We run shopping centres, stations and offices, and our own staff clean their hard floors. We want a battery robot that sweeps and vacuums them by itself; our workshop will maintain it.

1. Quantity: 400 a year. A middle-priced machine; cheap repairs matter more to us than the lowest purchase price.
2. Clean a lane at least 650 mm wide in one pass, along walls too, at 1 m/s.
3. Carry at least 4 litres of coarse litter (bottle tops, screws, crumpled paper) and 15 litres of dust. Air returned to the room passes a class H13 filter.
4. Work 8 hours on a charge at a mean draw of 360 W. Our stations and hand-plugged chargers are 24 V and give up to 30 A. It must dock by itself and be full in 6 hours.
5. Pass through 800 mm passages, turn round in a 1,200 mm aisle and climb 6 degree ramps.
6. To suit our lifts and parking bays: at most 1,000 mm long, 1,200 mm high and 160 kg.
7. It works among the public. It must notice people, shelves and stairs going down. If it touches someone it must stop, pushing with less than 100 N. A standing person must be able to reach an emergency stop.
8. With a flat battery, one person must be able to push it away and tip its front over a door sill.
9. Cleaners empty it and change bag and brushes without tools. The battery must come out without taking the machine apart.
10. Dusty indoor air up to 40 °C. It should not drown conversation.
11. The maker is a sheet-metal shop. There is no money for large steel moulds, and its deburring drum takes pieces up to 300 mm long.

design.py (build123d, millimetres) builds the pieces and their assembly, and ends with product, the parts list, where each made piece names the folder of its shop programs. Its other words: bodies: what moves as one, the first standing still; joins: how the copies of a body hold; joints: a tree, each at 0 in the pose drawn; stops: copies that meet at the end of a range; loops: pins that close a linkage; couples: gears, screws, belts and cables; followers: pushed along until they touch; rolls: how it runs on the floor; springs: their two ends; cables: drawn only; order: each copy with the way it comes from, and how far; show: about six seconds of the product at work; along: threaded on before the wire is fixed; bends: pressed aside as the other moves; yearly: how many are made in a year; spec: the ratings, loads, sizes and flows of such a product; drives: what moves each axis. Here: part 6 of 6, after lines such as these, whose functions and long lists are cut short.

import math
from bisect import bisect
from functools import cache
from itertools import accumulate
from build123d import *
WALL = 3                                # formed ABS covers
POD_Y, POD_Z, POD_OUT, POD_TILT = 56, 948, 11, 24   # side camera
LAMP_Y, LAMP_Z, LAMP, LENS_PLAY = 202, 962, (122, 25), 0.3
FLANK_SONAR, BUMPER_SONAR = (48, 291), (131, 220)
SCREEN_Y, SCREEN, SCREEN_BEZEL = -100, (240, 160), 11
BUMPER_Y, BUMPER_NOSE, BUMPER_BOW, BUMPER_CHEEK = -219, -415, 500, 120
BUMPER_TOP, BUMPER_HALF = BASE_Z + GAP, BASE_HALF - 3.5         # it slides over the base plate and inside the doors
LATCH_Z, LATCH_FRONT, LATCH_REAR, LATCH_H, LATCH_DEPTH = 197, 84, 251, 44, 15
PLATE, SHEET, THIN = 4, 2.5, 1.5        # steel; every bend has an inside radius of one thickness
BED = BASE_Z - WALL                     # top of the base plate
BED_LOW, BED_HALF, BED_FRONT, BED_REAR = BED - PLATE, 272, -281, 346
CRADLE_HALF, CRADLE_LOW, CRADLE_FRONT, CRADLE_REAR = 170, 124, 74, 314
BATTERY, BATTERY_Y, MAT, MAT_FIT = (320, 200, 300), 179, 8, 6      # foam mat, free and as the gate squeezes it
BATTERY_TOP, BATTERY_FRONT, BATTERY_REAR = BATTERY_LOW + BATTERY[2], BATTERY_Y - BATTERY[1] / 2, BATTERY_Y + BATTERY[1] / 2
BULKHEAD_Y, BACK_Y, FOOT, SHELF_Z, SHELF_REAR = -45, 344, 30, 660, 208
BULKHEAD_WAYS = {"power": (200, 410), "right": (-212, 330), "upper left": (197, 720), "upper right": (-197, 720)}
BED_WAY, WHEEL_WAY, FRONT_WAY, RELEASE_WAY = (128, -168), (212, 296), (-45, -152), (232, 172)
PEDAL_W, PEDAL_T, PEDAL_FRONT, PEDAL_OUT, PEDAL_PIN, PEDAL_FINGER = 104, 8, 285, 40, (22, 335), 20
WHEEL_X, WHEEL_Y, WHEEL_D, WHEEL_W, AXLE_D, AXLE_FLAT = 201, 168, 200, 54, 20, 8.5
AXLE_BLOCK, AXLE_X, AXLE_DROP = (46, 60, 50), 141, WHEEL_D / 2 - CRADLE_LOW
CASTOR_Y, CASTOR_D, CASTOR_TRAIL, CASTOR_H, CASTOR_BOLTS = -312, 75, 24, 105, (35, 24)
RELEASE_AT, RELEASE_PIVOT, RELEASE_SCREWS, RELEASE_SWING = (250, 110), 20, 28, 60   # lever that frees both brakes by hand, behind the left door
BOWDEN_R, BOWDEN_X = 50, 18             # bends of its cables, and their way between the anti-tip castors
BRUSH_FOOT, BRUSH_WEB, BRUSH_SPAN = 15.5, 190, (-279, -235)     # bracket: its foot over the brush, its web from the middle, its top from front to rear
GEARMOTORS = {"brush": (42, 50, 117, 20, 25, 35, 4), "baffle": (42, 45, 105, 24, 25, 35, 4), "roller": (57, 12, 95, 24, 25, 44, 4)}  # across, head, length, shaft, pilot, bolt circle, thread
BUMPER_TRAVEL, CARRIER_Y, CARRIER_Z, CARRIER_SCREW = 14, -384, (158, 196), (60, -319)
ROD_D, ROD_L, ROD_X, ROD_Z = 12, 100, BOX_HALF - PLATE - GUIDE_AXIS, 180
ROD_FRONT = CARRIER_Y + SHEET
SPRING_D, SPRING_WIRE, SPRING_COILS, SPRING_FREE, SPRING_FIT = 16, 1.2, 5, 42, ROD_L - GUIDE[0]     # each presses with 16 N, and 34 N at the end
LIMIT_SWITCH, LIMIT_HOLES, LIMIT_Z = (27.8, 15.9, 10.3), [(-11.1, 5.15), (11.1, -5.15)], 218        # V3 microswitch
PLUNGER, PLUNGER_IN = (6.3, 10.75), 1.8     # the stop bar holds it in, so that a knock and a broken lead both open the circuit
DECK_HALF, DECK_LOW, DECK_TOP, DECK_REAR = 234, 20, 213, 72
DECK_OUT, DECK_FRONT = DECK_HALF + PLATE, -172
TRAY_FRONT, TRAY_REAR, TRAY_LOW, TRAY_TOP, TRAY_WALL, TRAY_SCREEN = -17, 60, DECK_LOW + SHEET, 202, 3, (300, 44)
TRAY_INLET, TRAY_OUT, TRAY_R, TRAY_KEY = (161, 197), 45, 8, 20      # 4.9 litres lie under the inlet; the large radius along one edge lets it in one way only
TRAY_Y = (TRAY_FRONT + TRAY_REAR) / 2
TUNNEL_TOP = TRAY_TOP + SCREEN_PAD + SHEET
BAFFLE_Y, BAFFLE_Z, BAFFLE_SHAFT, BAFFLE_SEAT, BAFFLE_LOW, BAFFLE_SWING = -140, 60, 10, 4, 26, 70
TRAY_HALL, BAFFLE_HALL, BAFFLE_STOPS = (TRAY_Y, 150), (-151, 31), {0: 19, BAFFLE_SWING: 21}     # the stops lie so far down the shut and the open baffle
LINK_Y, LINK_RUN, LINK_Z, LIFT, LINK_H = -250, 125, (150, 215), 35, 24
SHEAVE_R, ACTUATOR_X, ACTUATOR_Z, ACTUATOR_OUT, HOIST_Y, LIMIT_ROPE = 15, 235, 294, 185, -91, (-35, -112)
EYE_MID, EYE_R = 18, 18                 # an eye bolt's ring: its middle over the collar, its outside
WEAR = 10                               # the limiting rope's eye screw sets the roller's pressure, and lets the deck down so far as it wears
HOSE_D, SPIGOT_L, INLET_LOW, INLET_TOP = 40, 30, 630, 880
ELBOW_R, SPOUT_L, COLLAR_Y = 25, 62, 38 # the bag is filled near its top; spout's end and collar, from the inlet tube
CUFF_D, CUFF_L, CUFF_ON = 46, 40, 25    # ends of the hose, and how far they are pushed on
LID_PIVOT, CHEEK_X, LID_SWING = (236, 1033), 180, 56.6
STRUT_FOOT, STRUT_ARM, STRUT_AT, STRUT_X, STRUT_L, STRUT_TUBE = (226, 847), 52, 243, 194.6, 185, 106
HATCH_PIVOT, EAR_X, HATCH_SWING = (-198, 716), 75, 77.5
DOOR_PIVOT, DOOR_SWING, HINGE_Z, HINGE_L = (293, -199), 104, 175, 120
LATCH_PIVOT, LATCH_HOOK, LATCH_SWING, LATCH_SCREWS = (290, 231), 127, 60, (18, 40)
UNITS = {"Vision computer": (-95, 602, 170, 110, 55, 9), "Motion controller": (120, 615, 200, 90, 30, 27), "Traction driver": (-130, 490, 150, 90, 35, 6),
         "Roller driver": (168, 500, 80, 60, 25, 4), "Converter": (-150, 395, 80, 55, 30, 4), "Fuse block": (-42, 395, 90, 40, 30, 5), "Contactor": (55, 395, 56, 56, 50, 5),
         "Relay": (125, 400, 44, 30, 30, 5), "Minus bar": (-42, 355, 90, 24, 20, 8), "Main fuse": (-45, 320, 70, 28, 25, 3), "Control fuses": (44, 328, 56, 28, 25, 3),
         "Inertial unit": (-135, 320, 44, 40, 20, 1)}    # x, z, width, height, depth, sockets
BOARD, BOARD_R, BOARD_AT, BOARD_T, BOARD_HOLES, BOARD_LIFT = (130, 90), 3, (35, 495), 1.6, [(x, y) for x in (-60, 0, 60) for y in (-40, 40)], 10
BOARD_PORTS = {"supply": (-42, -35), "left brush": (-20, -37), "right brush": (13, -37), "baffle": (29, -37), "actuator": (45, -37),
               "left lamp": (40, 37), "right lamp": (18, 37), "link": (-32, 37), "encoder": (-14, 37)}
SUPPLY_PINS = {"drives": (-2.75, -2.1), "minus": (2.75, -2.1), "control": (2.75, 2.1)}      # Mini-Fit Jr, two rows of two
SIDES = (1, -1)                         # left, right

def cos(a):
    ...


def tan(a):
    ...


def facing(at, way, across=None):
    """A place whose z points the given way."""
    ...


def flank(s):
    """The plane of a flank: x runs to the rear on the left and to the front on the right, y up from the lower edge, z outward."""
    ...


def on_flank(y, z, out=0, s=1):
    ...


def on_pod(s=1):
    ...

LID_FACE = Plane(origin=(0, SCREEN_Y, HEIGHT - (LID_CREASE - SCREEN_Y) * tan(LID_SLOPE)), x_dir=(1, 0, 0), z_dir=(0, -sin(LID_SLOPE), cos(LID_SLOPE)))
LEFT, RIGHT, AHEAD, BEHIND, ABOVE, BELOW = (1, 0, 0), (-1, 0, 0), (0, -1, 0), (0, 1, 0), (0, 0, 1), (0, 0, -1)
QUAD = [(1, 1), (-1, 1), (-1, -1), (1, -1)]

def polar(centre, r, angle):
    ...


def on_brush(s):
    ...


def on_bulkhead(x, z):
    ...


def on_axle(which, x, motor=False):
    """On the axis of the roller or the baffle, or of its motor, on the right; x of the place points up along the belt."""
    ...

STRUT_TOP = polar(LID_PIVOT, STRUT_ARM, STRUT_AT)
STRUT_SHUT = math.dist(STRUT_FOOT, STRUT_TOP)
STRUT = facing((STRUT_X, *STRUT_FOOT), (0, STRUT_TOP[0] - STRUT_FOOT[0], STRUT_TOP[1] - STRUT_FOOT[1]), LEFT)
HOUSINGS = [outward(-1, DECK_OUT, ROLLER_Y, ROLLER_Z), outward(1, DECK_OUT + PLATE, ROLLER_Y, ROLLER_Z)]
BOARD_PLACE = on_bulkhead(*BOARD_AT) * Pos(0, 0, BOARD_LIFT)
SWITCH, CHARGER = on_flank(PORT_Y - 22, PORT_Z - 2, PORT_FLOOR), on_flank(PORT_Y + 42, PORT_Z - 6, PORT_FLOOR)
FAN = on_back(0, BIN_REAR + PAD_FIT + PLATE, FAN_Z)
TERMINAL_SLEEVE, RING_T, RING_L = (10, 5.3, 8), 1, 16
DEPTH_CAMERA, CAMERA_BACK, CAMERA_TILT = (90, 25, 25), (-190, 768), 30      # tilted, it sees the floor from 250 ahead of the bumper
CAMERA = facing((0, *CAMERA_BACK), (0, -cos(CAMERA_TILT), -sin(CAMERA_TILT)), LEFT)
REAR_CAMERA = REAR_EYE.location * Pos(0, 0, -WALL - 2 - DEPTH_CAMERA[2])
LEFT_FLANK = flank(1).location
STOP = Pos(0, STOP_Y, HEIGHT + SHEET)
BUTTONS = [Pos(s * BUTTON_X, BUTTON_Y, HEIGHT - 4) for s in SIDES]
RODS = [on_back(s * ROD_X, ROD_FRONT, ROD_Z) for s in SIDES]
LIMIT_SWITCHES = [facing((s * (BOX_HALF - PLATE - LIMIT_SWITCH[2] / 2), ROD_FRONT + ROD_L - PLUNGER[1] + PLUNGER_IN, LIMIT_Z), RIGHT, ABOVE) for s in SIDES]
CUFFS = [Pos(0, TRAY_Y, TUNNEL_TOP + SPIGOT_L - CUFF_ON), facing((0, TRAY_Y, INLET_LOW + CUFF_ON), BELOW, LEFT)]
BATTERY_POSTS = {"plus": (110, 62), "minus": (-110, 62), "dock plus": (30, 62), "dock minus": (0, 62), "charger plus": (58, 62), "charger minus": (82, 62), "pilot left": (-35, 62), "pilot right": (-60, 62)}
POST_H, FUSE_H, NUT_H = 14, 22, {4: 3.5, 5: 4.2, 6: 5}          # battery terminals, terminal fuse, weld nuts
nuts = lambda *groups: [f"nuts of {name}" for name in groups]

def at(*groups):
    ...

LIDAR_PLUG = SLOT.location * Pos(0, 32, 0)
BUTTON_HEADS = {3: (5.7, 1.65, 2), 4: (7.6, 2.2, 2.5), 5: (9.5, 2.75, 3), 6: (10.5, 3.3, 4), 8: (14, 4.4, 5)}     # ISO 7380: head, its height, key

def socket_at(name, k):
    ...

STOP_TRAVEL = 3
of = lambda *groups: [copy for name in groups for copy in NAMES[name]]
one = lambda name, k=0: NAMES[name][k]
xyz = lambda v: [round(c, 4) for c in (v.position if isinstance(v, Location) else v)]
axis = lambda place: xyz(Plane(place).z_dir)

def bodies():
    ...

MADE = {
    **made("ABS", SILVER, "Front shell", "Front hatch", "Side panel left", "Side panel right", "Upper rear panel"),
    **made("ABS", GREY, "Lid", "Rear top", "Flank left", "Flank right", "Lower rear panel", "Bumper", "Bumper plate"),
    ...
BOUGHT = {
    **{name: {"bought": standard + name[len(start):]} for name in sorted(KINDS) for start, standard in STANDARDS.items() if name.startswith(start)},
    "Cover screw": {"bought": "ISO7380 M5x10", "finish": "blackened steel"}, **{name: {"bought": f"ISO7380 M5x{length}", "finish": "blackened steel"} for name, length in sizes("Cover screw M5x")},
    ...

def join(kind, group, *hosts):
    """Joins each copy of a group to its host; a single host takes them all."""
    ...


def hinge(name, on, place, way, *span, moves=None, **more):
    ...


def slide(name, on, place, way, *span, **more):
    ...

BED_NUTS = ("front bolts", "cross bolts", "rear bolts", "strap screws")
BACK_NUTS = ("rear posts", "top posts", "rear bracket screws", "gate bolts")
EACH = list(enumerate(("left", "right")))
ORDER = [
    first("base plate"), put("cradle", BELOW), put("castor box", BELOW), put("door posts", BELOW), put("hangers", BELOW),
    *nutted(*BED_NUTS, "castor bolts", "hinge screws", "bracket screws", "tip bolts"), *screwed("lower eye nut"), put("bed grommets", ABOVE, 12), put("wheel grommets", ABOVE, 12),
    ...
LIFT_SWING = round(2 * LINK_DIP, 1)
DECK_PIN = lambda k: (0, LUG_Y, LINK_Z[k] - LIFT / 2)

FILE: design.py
JOINTS = [
    *(hinge(f"{name} wheel", "frame", at("rotors")[k], LEFT) for k, name in EACH),
    hinge("castor swivel", "frame", at("castor fork")[0], ABOVE, moves="castor fork"), hinge("castor wheels", "castor fork", at("castor wheels")[0], LEFT),
    *(hinge(f"{name} anti-tip wheel", "frame", at("tip wheels")[k], LEFT) for k, name in EACH),
    slide("bumper", "frame", (0, ROD_FRONT + ROD_L / 2, ROD_Z), BEHIND, 0, BUMPER_TRAVEL), *(slide(f"{name} bumper switch", "frame", at("plungers")[k], BEHIND, 0, PLUNGER_IN) for k, name in EACH),
    hinge("brake release", "frame", at("release lever")[0], AHEAD, 0, RELEASE_SWING, after={"left latch": LATCH_SWING, "left door": 90}, holds_by=of("release base", "release lever")),
    *(hinge(f"{name} brush", "frame", at("hubs")[k], axis(at("hubs")[k])) for k, name in EACH),
    slide("actuator", "frame", at("actuator")[0], LEFT, -WEAR, LIFT, moves="actuator rod", holds_by=of("actuator", "actuator rod")), hinge("sheave", "frame", at("sheave")[0], BEHIND),
    hinge("lower link", "frame", at("links")[0], LEFT), hinge("lift", "lower link", DECK_PIN(0), RIGHT, round(-WEAR * LIFT_SWING / LIFT, 1), LIFT_SWING, moves="deck"), hinge("upper link", "frame", at("links")[1], LEFT),
    hinge("roller", "deck", at("roller")[0], LEFT), hinge("idler", "deck", HOUSINGS[1], LEFT), hinge("roller motor", "deck", at("roller motor")[0], LEFT),
    hinge("baffle", "deck", at("baffle shaft")[0], RIGHT, 0, BAFFLE_SWING), hinge("baffle motor", "deck", at("baffle motor")[0], RIGHT),
    slide("tray", "deck", at("tray")[0], LEFT, 0, 2 * DECK_OUT + 10, comes_out=True, after={"left latch": LATCH_SWING, "left door": 90}, holds_by=of("tray clip", "tray")),
    *(hinge(f"{name} latch", "frame", (SIDES[k] * LATCH_PIVOT[0], LATCH_PIVOT[1], LATCH_Z), (0, 0, SIDES[k]), 0, LATCH_SWING, holds_by=[one("latch bases", k), one("latch levers", k)]) for k, name in EACH),
    *(hinge(f"{name} door", "frame", at("door leaves")[k], (0, 0, -SIDES[k]), 0, DOOR_SWING, after={f"{name} latch": LATCH_SWING}, holds_by=[one("latch levers", k), one("keepers", k)]) for k, name in EACH),
    hinge("hatch", "frame", (0, *HATCH_PIVOT), RIGHT, 0, HATCH_SWING, holds_by=[one("hatch pivots"), one("hatch barrels")]),
    slide("pedal", "frame", at("pedal")[0], BEHIND, 0, PEDAL_OUT, holds_by=[one("pedal washers"), one("pedal")]),
    hinge("lid", "frame", (0, *LID_PIVOT), RIGHT, 0, LID_SWING, holds_by=of("strut rod", "strut tube")),
    hinge("strut", "frame", STRUT, LEFT, moves="strut rod"), slide("strut stroke", "strut rod", STRUT, axis(STRUT), -1, STRUT_L - STRUT_SHUT, moves="strut tube"),
    slide("window", "frame", at("pane")[0], axis(at("pane")[0]), 0, 30, loose=True, holds_by=[one("pane magnets"), one("box magnets")]),
    slide("stop button", "lid", STOP, BELOW, 0, STOP_TRAVEL, holds_by=of("stop", "stop head"))]


# ================================================================ cables
def cable(d, finish, *points, radius=None):
    """A cable along corners, which it rounds; a name among the points says which body carries those that follow."""
    body, corners = "frame", []
    for p in points:
        if isinstance(p, str):
            body = p
        else:
            corners.append((body, Vector(*xyz(p))))
    ways = [(b[1] - a[1]).normalized() for a, b in zip(corners, corners[1:])]
    through = [[corners[0][0], xyz(corners[0][1]), xyz(ways[0])]]
    for (body, p), a, b in zip(corners[1:], ways, ways[1:]):
        reach = (radius or bend(d)) * tan(a.get_angle(b) / 2)
        through += [[body, xyz(p + way * by), xyz(way)] for way, by in ((a, -reach), (b, reach))[:2 if reach > 0.3 else 1]]
    return {"d": d, "finish": finish, "through": [*through, [corners[-1][0], xyz(corners[-1][1]), xyz(ways[-1])]]}


bend = lambda d: 3.3 * d
out_of = lambda place, start, run: [place * Pos(0, 0, start), place * Pos(0, 0, start + run)]
plug = lambda name, k, above=0: [on_bulkhead(*UNITS[name][:2]) * socket_at(name, k) * Pos(0, above, 8)]

port = lambda name, pin=(0, 0): [BOARD_PLACE * Pos(*BOARD_PORTS[name], BOARD_T) * Pos(*pin)]
post = lambda name, z: [(BATTERY_POSTS[name][0], BATTERY_Y + BATTERY_POSTS[name][1], height) for height in (BATTERY_TOP + POST_H + FUSE_H * (name == "plus"), z)]
in_bore = lambda centre, k: polar(centre, 12.5 * (k > 0), 60 * k)


def grommet(name, k):
    x, z = in_bore(BULKHEAD_WAYS[name], k)
    return [(x, BULKHEAD_Y + 40, z), (x, BULKHEAD_Y - 10, z)]


def riser(s, k, z):
    """Up from a height, through the base plate."""
    x, y = in_bore((s * BED_WAY[0], BED_WAY[1]), k)
    return [(x, y, z), (x, y, BED + 30 + 7 * k)]


def lead(d, finish, layer, start, end):
    """Joins two runs that end in front of the bulkhead; it crosses there in its own layer, level and then upright."""
    y = BULKHEAD_Y - 70 - 6 * layer
    ends = []
    for run in (start, end):
        (x0, y0, z0), (x, y1, z) = (xyz(p) for p in [run[0], *run][-2:])
        ends.append([*run[:-1], (x, y1, z), (x, y, z + abs(y - y1) + 2 * bend(d))] if z > z0 + 1 else [*run, (x, y, z)] if abs(y1 - y) > 30 or len(run) == 1 else [*run[:-1], (x, y, z)])
    (xa, _, za), (xb, _, zb) = ends[0][-1], ends[1][-1]
    elbow = [(xb, y, za)] if min(abs(xb - xa), abs(zb - za)) > 2.1 * bend(d) else []
    return cable(d, finish, *ends[0], *elbow, *ends[1][::-1])


def front_riser(k, z):
    """From inside the castor box, up through the base plate."""
    x, y = polar(FRONT_WAY, 3.1, 45 + 90 * k)
    return [(x, y - 70, z), (x, y, z), (x, y, BED + 20 + 7 * k)]


def cliff_lead(k):
    x, y, _ = xyz(at("cliff sensors")[k])
    return [*out_of(at("cliff sensors")[k], -16, -14), (x, y + 29, CASTOR_H + 30), (x, y + 29, 222), *front_riser(k, 222)]


def bumper_switch_lead(k):
    x, y, z = xyz(LIMIT_SWITCHES[k] * Pos(LIMIT_SWITCH[0] / 2 + 5, -1.5, 0))
    return [(x - 2.4 * SIDES[k], y, z), (x - 30 * SIDES[k], y, z), *front_riser(3 - k, z)]


def bowden(s, x, y):
    """From the release lever, behind the cradle and between the anti-tip castors, into the hollow axle."""
    high, low, end = BED_LOW - 26, WHEEL_D / 2 + 7, AXLE_X - AXLE_BLOCK[0] / 2
    return cable(5, SHEATH, (x, RELEASE_AT[1] + 20, high), (x, y, high), (x, y, low), (s * BOWDEN_X, y, low), (s * BOWDEN_X, WHEEL_Y, low), (s * end, WHEEL_Y, low), radius=BOWDEN_R)


def hub_lead(s, way):
    (x, y), z, end = WHEEL_WAY, WHEEL_D / 2, AXLE_X - AXLE_BLOCK[0] / 2
    return [(s * end, WHEEL_Y, z), (s * (end - 26), WHEEL_Y, z), (s * (end - 26), y, z), (s * x, y, z), (s * x, y, BED + 34), (s * x, 90, BED + 34), (s * x, 50, BULKHEAD_WAYS[way][1]), *grommet(way, 0)]


def brush_lead(s):
    return [*out_of(on_brush(s), BRUSH_FOOT + PLATE + GEARMOTORS["brush"][2], 22), (s * 150, -318, 208), *riser(s, 1, 208)]


def camera_lead(s, way):
    plane = flank(s).location
    return [*out_of(plane * on_pod(s), -18, -22), plane * on_flank(POD_Y + 14, 800, -26, s), (s * 208, POD_Y + 14, 780), *grommet(way, 1)]


def lamp_lead(s, way):
    return [*out_of(flank(s).location * on_flank(LAMP_Y - 42, LAMP_Z, 0, s), -WALL - 8, -42), (s * 211, LAMP_Y - 42, 735), *grommet(way, 2)]


def lid_lead(k, start, s, way, slot):
    """Along the lid's hinge, where opening only twists it, and down beside the container."""
    return ["lid", *start, (-s * 70, 200 - 5 * k, 1002), (-s * 30, 200 - 5 * k, 1002), "frame", (s * (130 + 8 * k), 224, 975), (s * (130 + 8 * k), 224, 790 + 6 * k), (s * (188 + 4 * k), 224, 790 + 6 * k), *grommet(way, slot)]


def dock_lead(d, finish, start, aside, name, z):
    x, _, z0 = xyz(start[-1])
    return cable(d, finish, *start, (x, BACK_Y - aside, z0 - 30 * (len(start) > 1)), (x, BACK_Y - aside, z), *post(name, z)[::-1])


def charger_lead(u, finish, name, z):
    start = out_of(LEFT_FLANK * CHARGER * Pos(4 * u, 0, 0), -20, -26)
    return cable(6, finish, *start, (*xyz(start[-1])[:2], z), *post(name, z)[::-1])


def fan_lead(along, drop, x, way, slot):
    start = out_of(FAN * facing((0, -27, along), AHEAD), 0, drop)
    _, y, z = xyz(start[-1])
    return [*start, (x, y, z), (x, 40, z), *grommet(way, slot)]


def stud(v):
    return out_of(LEFT_FLANK * SWITCH * Pos(0, v * 14, 0), -18, -26)


RED, MINUS, SHEATH, SIGNAL, ROPE = "red rubber", "blue rubber", "black rubber", "grey rubber", "stainless steel"
COMPUTER, CONTROLLER, BLOCK, BAR, FUSES = "Vision computer", "Motion controller", "Fuse block", "Minus bar", "Control fuses"
LEADS = [
    (7, RED, [*stud(-1), (186, 60, 385), *grommet("power", 3)], plug("Main fuse", 0)),
    (7, MINUS, [*post("minus", 482), (-200, 241, 482), (-200, 110, 482), (-200, 60, 350), *grommet("right", 1)], plug(BAR, 2)),
    (7, RED, plug("Main fuse", 1), plug("Contactor", 2)), (7, RED, plug("Contactor", 0), plug(BLOCK, 3)), (7, RED, plug("Main fuse", 2), plug(FUSES, 0)),
    (4, RED, plug(FUSES, 1), plug("Converter", 3)), (4, MINUS, plug(BAR, 0), plug("Converter", 2)),
    (3, RED, plug(FUSES, 2), plug("Relay", 1)), (3, RED, plug("Relay", 0), plug("Contactor", 4)), (3, MINUS, plug(BAR, 7), plug("Relay", 2)), (3, MINUS, plug(BAR, 6), plug("Contactor", 1)),
    (4, SHEATH, plug("Converter", 0), plug(COMPUTER, 0)), (3, SHEATH, plug("Converter", 1), plug(CONTROLLER, 1)),
    (6, RED, plug(BLOCK, 0), plug("Traction driver", 3)), (6, MINUS, plug(BAR, 1), plug("Traction driver", 5)), (4, RED, plug(BLOCK, 4), plug("Roller driver", 0)), (4, MINUS, plug(BAR, 5), plug("Roller driver", 3)),
    (3, RED, plug(BLOCK, 1), port("supply", SUPPLY_PINS["drives"])), (3, MINUS, plug(BAR, 3), port("supply", SUPPLY_PINS["minus"])), (3, RED, port("supply", SUPPLY_PINS["control"]), plug(FUSES, 2, 4)),
    (7, SHEATH, hub_lead(1, "power"), plug("Traction driver", 4)), (7, SHEATH, hub_lead(-1, "right"), plug("Traction driver", 0)),
    (4, RED, fan_lead(76, 30, 200, "upper left", 5), plug(BLOCK, 2)), (4, MINUS, fan_lead(64, 39, 190, "upper left", 4), plug(BAR, 4)),
    (3, SIGNAL, fan_lead(70, 30, -190, "upper right", 5), plug(CONTROLLER, 18)),
    (6, SHEATH, ["deck", *out_of(at("roller motor")[0], -GEARMOTORS["roller"][2], -24), "frame", *riser(-1, 0, 170)], plug("Roller driver", 2)),
    (4, SHEATH, ["deck", *out_of(at("baffle motor")[0], -GEARMOTORS["baffle"][2], -22), "frame", (-107, -140, 205), *riser(-1, 6, 225)], port("baffle")),
    (3, SIGNAL, ["deck", *out_of(on_axle("baffle", DECK_HALF, True) * Pos(0, 13, 0), 2 - GEARMOTORS["baffle"][2], -16), "frame", *riser(-1, 5, 150)], port("encoder")),
    (3, SIGNAL, ["deck", *out_of(at("halls")[0], 20, 27), (-285, -180, TRAY_HALL[1]), "frame", *riser(-1, 4, 160)], plug(CONTROLLER, 4)),
    (3, SIGNAL, ["deck", *out_of(at("halls")[1], 20, 17), (275, -180, 135), "frame", *riser(1, 5, 145)], plug(CONTROLLER, 5)),
    (4, SHEATH, brush_lead(1), port("left brush")), (4, SHEATH, brush_lead(-1), port("right brush")),
    (4, SHEATH, [*out_of(at("actuator")[0] * Pos(38, 0, 0), 100, 18)], port("actuator")),
    *((3, SIGNAL, ["bumper", *out_of(at("bumper sonars")[k], -WALL - 10, -20), "frame", *riser(SIDES[k], 2, BUMPER_SONAR[1])], plug(CONTROLLER, 7 - k)) for k in (0, 1)),
    (3, SIGNAL, ["bumper", (7.4 - BUMPER_HALF, BUMPER_Y - 12, 92), (-274, BUMPER_Y - 12, 92), "frame", (-274, BUMPER_Y - 10, 228), (-170, BUMPER_Y - 10, 228), *riser(-1, 3, 228)], plug(CONTROLLER, 8)),
    *((3, SIGNAL, bumper_switch_lead(k), plug(CONTROLLER, 19 + k)) for k in (0, 1)), *((3, SIGNAL, cliff_lead(k), plug(CONTROLLER, 21 + k)) for k in (0, 1)),
    (3, SIGNAL, [(RELEASE_AT[0] - 12, RELEASE_AT[1] + 20, BED_LOW - 14), (*RELEASE_WAY, BED_LOW - 14), (*RELEASE_WAY, BED + 60), (200, 120, 425), *grommet("power", 2)], plug(CONTROLLER, 26)),
    *((3, SIGNAL, [*out_of(at("flank sonars")[k], -WALL - 10, -42), *grommet(way, slot)], plug(CONTROLLER, 10 - k)) for k, way, slot in ((0, "power", 1), (1, "right", 3))),
    *((3, SIGNAL, [*out_of(at("rangers")[k], -16, -30)], plug(CONTROLLER, 12 - k)) for k in (0, 1)),
    (3, SIGNAL, plug(COMPUTER, 8), plug(CONTROLLER, 0)), (3, SIGNAL, plug("Traction driver", 1), plug(CONTROLLER, 2)), (3, SIGNAL, plug("Inertial unit", 0), plug(CONTROLLER, 3)),
    (3, SIGNAL, port("link"), plug(CONTROLLER, 13)), (3, SIGNAL, plug("Roller driver", 1), plug(CONTROLLER, 14)), (3, SIGNAL, plug("Relay", 3), plug(CONTROLLER, 15)),
    (3, "yellow rubber", plug("Traction driver", 2), plug(CONTROLLER, 23)), (3, SIGNAL, plug("Contactor", 3), plug(CONTROLLER, 24)),
    (5, SIGNAL, [*out_of(LIDAR_PLUG, 0, -34)], plug(COMPUTER, 7)), (4, SIGNAL, [*out_of(CAMERA, 0, -22), Pos(-40, 0, 0) * CAMERA * Pos(0, 0, -22), (-40, CAMERA_BACK[0] + 19, 740)], plug(COMPUTER, 5)),
    (3, SIGNAL, out_of(at("colour camera")[0], -16, -14), plug(COMPUTER, 6)),
    (4, SIGNAL, [*out_of(REAR_CAMERA, 0, -24), (-150, 300, 830), (-197, 280, 810), *grommet("upper right", 6)], plug(COMPUTER, 2)),
    (3, SIGNAL, camera_lead(1, "upper left"), plug(COMPUTER, 4)), (3, SIGNAL, camera_lead(-1, "upper right"), plug(COMPUTER, 1)),
    (3, SHEATH, lamp_lead(1, "upper left"), port("left lamp")), (3, SHEATH, lamp_lead(-1, "upper right"), port("right lamp")),
    (5, SIGNAL, lid_lead(3, [*out_of(LID_FACE.location * facing((100, SCREEN[1] / 2 - 8, -12), BEHIND), 0, 40)], -1, "upper right", 0), plug(COMPUTER, 3)),
    (3, "yellow rubber", lid_lead(2, [*out_of(STOP * Pos(-5, 0, 0), -40, -14), (-100, 140, 1000)], 1, "upper left", 6), plug("Relay", 4)),
    (3, "yellow rubber", lid_lead(5, [*out_of(STOP * Pos(5, 0, 0), -40, -14), (100, 130, 1000)], -1, "upper right", 4), plug(CONTROLLER, 25)),
    (3, SIGNAL, lid_lead(1, [*out_of(BUTTONS[0], -24, -30), (-100, 165, 992)], 1, "upper left", 0), plug(CONTROLLER, 16)),
    (3, SIGNAL, lid_lead(0, [*out_of(BUTTONS[1], -24, -20)], 1, "upper left", 3), plug(CONTROLLER, 17))]
# Each lead crosses in front of the bulkhead so many steps out.
LAYERS = [1, 4, 3, 4, 1, 2, 3, 7, 6, 0, 1, 4, 9, 10, 0, 2, 9, 4, 10, 8, 7, 8, 4, 3, 8, 5, 2, 5, 11, 3, 8, 3, 4, 6, 0, 10, 2, 6, 6, 5, 3, 8, 13, 2, 5, 4, 13, 4, 12, 3, 6, 12, 11, 2, 4, 3, 3, 3, 1, 1, 6, 6, 5, 9, 12, 1]
EYE_TOP, SCREW_EYE_TOP = [Pos(0, 0, EYE_R) * p * Pos(0, 0, EYE_MID) for p in at("deck eyes")], 20
CABLES = [
    cable(2, ROPE, "actuator rod", (ACTUATOR_X - ACTUATOR_OUT - 8, HOIST_Y, ACTUATOR_Z), "frame", *((y, HOIST_Y, z) for y, z in (polar((SHEAVE_R, ACTUATOR_Z - SHEAVE_R), SHEAVE_R / cos(11.25), 101.25 + 22.5 * k) for k in range(4))),
          "deck", EYE_TOP[0]),
    cable(2, ROPE, at("bed eye")[0] * Pos(0, 0, SCREW_EYE_TOP), "deck", EYE_TOP[1]),
    cable(HOSE_D + 4, "#55585c rubber", "deck", CUFFS[0] * Pos(0, 0, CUFF_L), "frame", CUFFS[1] * Pos(0, 0, CUFF_L)),
    cable(7, RED, *post("plus", 496), (186, 222, 496), *stud(1)[::-1]),
    bowden(1, RELEASE_AT[0] - 7, CRADLE_REAR + 12), bowden(-1, RELEASE_AT[0] + 7, CRADLE_REAR + 19),
    charger_lead(1, RED, "charger plus", 512), charger_lead(-1, MINUS, "charger minus", 500),
    *(dock_lead(6, finish, out_of(p * facing((0, 0, 2.8), LEFT), RING_L, 14), 14, name, z) for p, finish, name, z in zip(at("terminal rings"), (RED, MINUS), ("dock plus", "dock minus"), (510, 490))),
    *(dock_lead(3, SIGNAL, [at("contact screws")[k] * Pos(0, 0, BUTTON_HEADS[4][1])], 22, name, z) for k, name, z in ((4, "pilot right", 520), (7, "pilot left", 470))),
    *(lead(d, finish, layer, start, end) for layer, (d, finish, start, end) in zip(LAYERS, LEADS))]

product = {
    "name": "Autonomous floor sweeper",
    "yearly": 400,
    "pieces": {**MADE, **BOUGHT},
    "bodies": bodies(),
    "joins": [
        *(j for name in ("cradle", "castor box", "door posts", "hangers", "lower eye nut") for j in join("weld", name, "base plate")), *join("weld", "stand", "gate"),
        *(j for name in ("tower left", "tower right") for host in ("bulkhead", "back", "shelf", "cross member") for j in join("weld", name, host)),
        *join("weld", "shelf", "bulkhead"), *join("weld", "cheeks", "back"), *join("weld", "inlet", "shelf"),
        *(j for name in ("deck left", "deck right") for host in ("hood", "tunnel") for j in join("weld", name, host)),
        *join("weld", "hood", "tunnel"), *join("weld", "lift bracket", "hood"), *join("weld", "spigot", "tunnel"), *join("weld", "seal studs", "tunnel"), *join("weld", "corner studs", "hood"),
        *join("weld", "handle plugs", "handle"), *join("weld", "door leaves", "left door", "right door"),
        *join("press", "hub pins", "hubs"), *join("press", "cover pins", "deck left"), *join("press", "drive pin", "drive spindle"), *join("press", "rope keeper", "actuator bracket"),
        *join("press", "baffle stops", "deck left", "deck right"), *join("press", "elbow", "inlet"), *join("press", "bag", "elbow"), *join("crimp", "cover nuts", "bin"),
        *(j for host, names in (("base plate", BED_NUTS), ("back", BACK_NUTS), ("castor box", ["castor bolts"]), ("door posts", ["hinge screws"]), ("lift bracket", ["deck eyes"]), ("deck left", ["cover knob"]),
                                ("shelf", ["bin screws"]), ("bulkhead", ["brow screws"]), ("tower left", ["box screws"]), ("cradle", ["tip bolts"]), ("stand", ["pedal pins"]),
                                ("carrier", ["bumper screws", "visor screws"]), ("hangers", ["bracket screws"])) for name in nuts(*names) for j in join("weld", name, host)),
        *(j for name in nuts("side posts", "dish screws") for j in join("weld", name, "tower left", "tower right")),
        *([copy, one("rails", int(u > 0)), "weld"] for copy, (u, _) in zip(of(*nuts("rail screws")), QUAD)),
        *join("clamp", "hose clips", "cuffs"), *join("clamp", "strip clips", "edge"), *join("clamp", "panel clips", "left panel", "right panel"),
        *join("press", "cuffs", "spigot", "inlet"), *join("press", "wheel grommets", "base plate"),
        *(j for end in ("drive", "idler") for j in join("glue", f"{end} races", f"{end} housing") + join("press", f"{end} rings", f"{end} spindle")),
        *join("press", "baffle bushes", "deck left", "deck right"), *join("press", "link bushes", "links"), *join("press", "box bushes", "castor box"), *join("press", "lid bushes", "lid frame"), *join("snap", "mesh", "tray"),
        *(j for name in ("rangers", "colour camera", "lid pads") for j in join("glue", name, "front")), *join("glue", "cliff sensors", "castor box"), *join("glue", "hatch barrels", "left hinge", "right hinge"), *join("glue", "catch spacer", "catch"),
        *(j for name in ("side cameras", "flank sonars", "lamps") for j in join("glue", name, "left panel", "right panel")), *join("glue", "lenses", "lamps"),
        *(j for name in ("screen", "lid frame", "lid grip") for j in join("glue", name, "lid")), *(j for name in ("left hinge", "right hinge", "hatch magnet") for j in join("glue", name, "hatch")),
        *join("glue", "upper posts", "rear upper"), *join("glue", "rosettes", "rear upper"), *join("glue", "pegs", "rear lower"), *join("snap", "pegs", "peg grommets"), *join("glue", "dish spacers", "left flank", "right flank"),
        *join("glue", "door pockets", "left door", "right door"), *join("glue", "skirt pockets", "left skirt", "right skirt"), *join("glue", "edge", "bumper"), *join("glue", "bumper sonars", "bumper"),
        *join("rests", "hepa", "bin"), *join("glue", "mat", "gate"), *join("glue", "runners", "cradle"), *join("glue", "fan foam", "fan hood"), *join("glue", "box magnets", "switch box"),
        *join("glue", "pane magnets", "pane"), *join("glue", "screen gasket", "tunnel"), *join("glue", "baffle magnet", "baffle")],
    "joints": JOINTS,
    "stops": [{"joint": "lid", "at": 0, "between": [one("lid"), one("lid pads")]}, {"joint": "lid", "at": LID_SWING, "between": of("strut tube", "strut rod")},
              {"joint": "hatch", "at": 0, "between": of("hatch magnet", "catch")}, {"joint": "hatch", "at": HATCH_SWING, "between": of("left hinge", "front")},
              *({"joint": "pedal", "at": end, "between": [one("pedal"), one("pedal pins")]} for end in (0, PEDAL_OUT)), {"joint": "tray", "at": 0, "between": of("tray", "deck right")},
              {"joint": "baffle", "at": 0, "between": [one("baffle"), one("baffle stops")]}, {"joint": "baffle", "at": BAFFLE_SWING, "between": [one("baffle"), one("baffle stops", 1)]},
              {"joint": "bumper", "at": 0, "between": [one("stop bar"), one("guides")]}, {"joint": "bumper", "at": BUMPER_TRAVEL, "between": of("carrier", "castor box")}],
    "springs": [{"copy": copy, "from": ["bumper", xyz(p)], "to": ["frame", xyz(p * Pos(0, 0, SPRING_FIT))]} for copy, p in zip(of("bumper springs"), RODS)],
    "followers": [{"joint": f"{name} bumper switch", "between": [one("plungers", k), one("stop bar")], "toward": 1} for k, name in EACH],
    "loops": [{"between": ["upper link", "deck"], "at": xyz(DECK_PIN(1)), "axis": LEFT}, {"between": ["strut tube", "lid"], "at": [STRUT_X, *STRUT_TOP], "axis": LEFT}],
    # The hoist rope only pulls: at work the actuator pays it out, and the deck hangs on the limiting rope or rides up over a bump
    "couples": [{"follows": "lift", "drive": "actuator", "ratio": round(LIFT_SWING / LIFT, 4), "cable": True},
                {"follows": "roller motor", "drive": "roller", "between": of("small pulley", "large pulley"), "belt": one("roller belt")},
                {"follows": "baffle motor", "drive": "baffle", "between": of("motor pulley", "baffle pulley"), "belt": one("baffle belt")}],
    "bends": [of("tray clip", "tray")],
    "drives": [*({"joint": f"{name} wheel", "by": [one("stators", k), one("rotors", k)], "rated": 9, "peak": 20, "speed": 690, "brake": True} for k, name in EACH),
               *({"joint": f"{name} brush", "by": [one("brush motors", k), one("brush shafts", k)], "rated": 2.7, "peak": 3.4, "speed": 660, "brake": False} for k, name in EACH),
               {"joint": "roller", "by": of("roller motor", "roller shaft"), "rated": 1.35, "peak": 2.6, "speed": 6000, "brake": False},
               {"joint": "baffle", "by": of("baffle motor", "baffle motor shaft"), "rated": 2.8, "peak": 3.9, "speed": 180, "brake": False},
               {"joint": "actuator", "by": of("actuator", "actuator rod"), "rated": 500, "peak": 750, "speed": 12, "brake": True}],
    "rolls": {"along": AHEAD, "wheels": [*([f"{name} wheel", one("tyres", k)] for k, name in EACH), ["castor wheels", one("castor wheels")]]},
    # Rails
    #   24 V battery, 60 A: battery, terminal fuse, load switch, main fuse. Dock contacts (30 A) and charging socket go to the battery's own fused inputs;
    #     its BMS keeps the dock contacts dead until the pilot contacts are made.
    #   24 V drives, 60 A: contactor, fuse block; each return runs over the minus bar to the battery.
    #   24 V stop chain, 3 A: control fuses, one contact of the stop button, the relay, and through that the contactor's coil; both coils return to the minus bar.
    #     The button's other contact goes to the controller, which takes the torque off the traction driver, and watches relay and mirror contact.
    #     The same fuse feeds the driver board's processor and lamps (0.5 A), so that they flash while the contactor is open.
    #   12 V, 10 A: control fuses (10 A) and converter, ahead of the contactor, so that computer and controller stay on; they give 12 V and 5 V to their sensors.
    # Loads
    #   hub motors (2 x 25 A peak), their encoders and brakes: traction driver, one hybrid cable each. It keeps to 15 N m a wheel while the inertial unit reads a slope.
    #     The mode button has it free the brakes for pushing; without power the lever behind the left door does, and its switch bars driving.
    #   roller motor (15 A peak) and its Hall sensors: roller driver. Fan (15 A): fuse block and minus bar, with its speed line from the controller.
    #   side brush motors (limited to 2.8 A, and shut off when jammed), baffle motor (0.85 A) and its encoder, actuator (3 A) and both lamps: driver board.
    #   lidar, depth, colour, rear and side cameras, touchscreen: vision computer, one cable each, which also feeds them.
    #   sonars, range and cliff sensors, bumper strip and switches, Hall switches, inertial unit, key switch, mode button: inputs of the motion controller, which also commands the three drivers.
    # Red and blue leads and the dock's two pilot leads have one core, all others several; their plugs and ties are left off
    # The first three are the hoist rope, the rope that limits the deck's drop, and the suction hose; the ropes' swaged eyes are left off
    "cables": CABLES,
    "order": ORDER,
    # The roller turns against the travel, and throws litter up behind the shut baffle, over its top and into the tray.
    "show": [{"light": True, "move": {"actuator": LIFT}, "seconds": 0.5}, {"move": {"actuator": 0, "baffle": BAFFLE_SWING}, "seconds": 0.7}, {"move": {"baffle": 0}, "seconds": 0.5},
             {"move": {"roll": 450, "left brush": -900, "right brush": 900, "roller": -1800}, "seconds": 2.6, "steady": True}, {"move": {"actuator": LIFT}, "seconds": 0.5},
             {"move": {"lid": 50}, "seconds": 0.8}, {"move": {"lid": 0, "actuator": 0}, "seconds": 0.7}],
    # Length without the side brushes, width over them, height without the stop button. The air runs from the roller to the hose, and from the hose into the bag.
    "spec": {"size": [855, 720, 1050], "grams": 132000, "volts": 24, "watts": 360, "run_hours": 8,
             "flows": [{"of": "air", "in": [0, TRAY_FRONT - 10, TRAY_INLET[0]], "out": [0, TRAY_Y, TUNNEL_TOP + SPIGOT_L]},
                       {"of": "air", "in": [0, TRAY_Y, INLET_LOW], "out": [0, TRAY_Y + COLLAR_Y, INLET_TOP + ELBOW_R]}]},
}
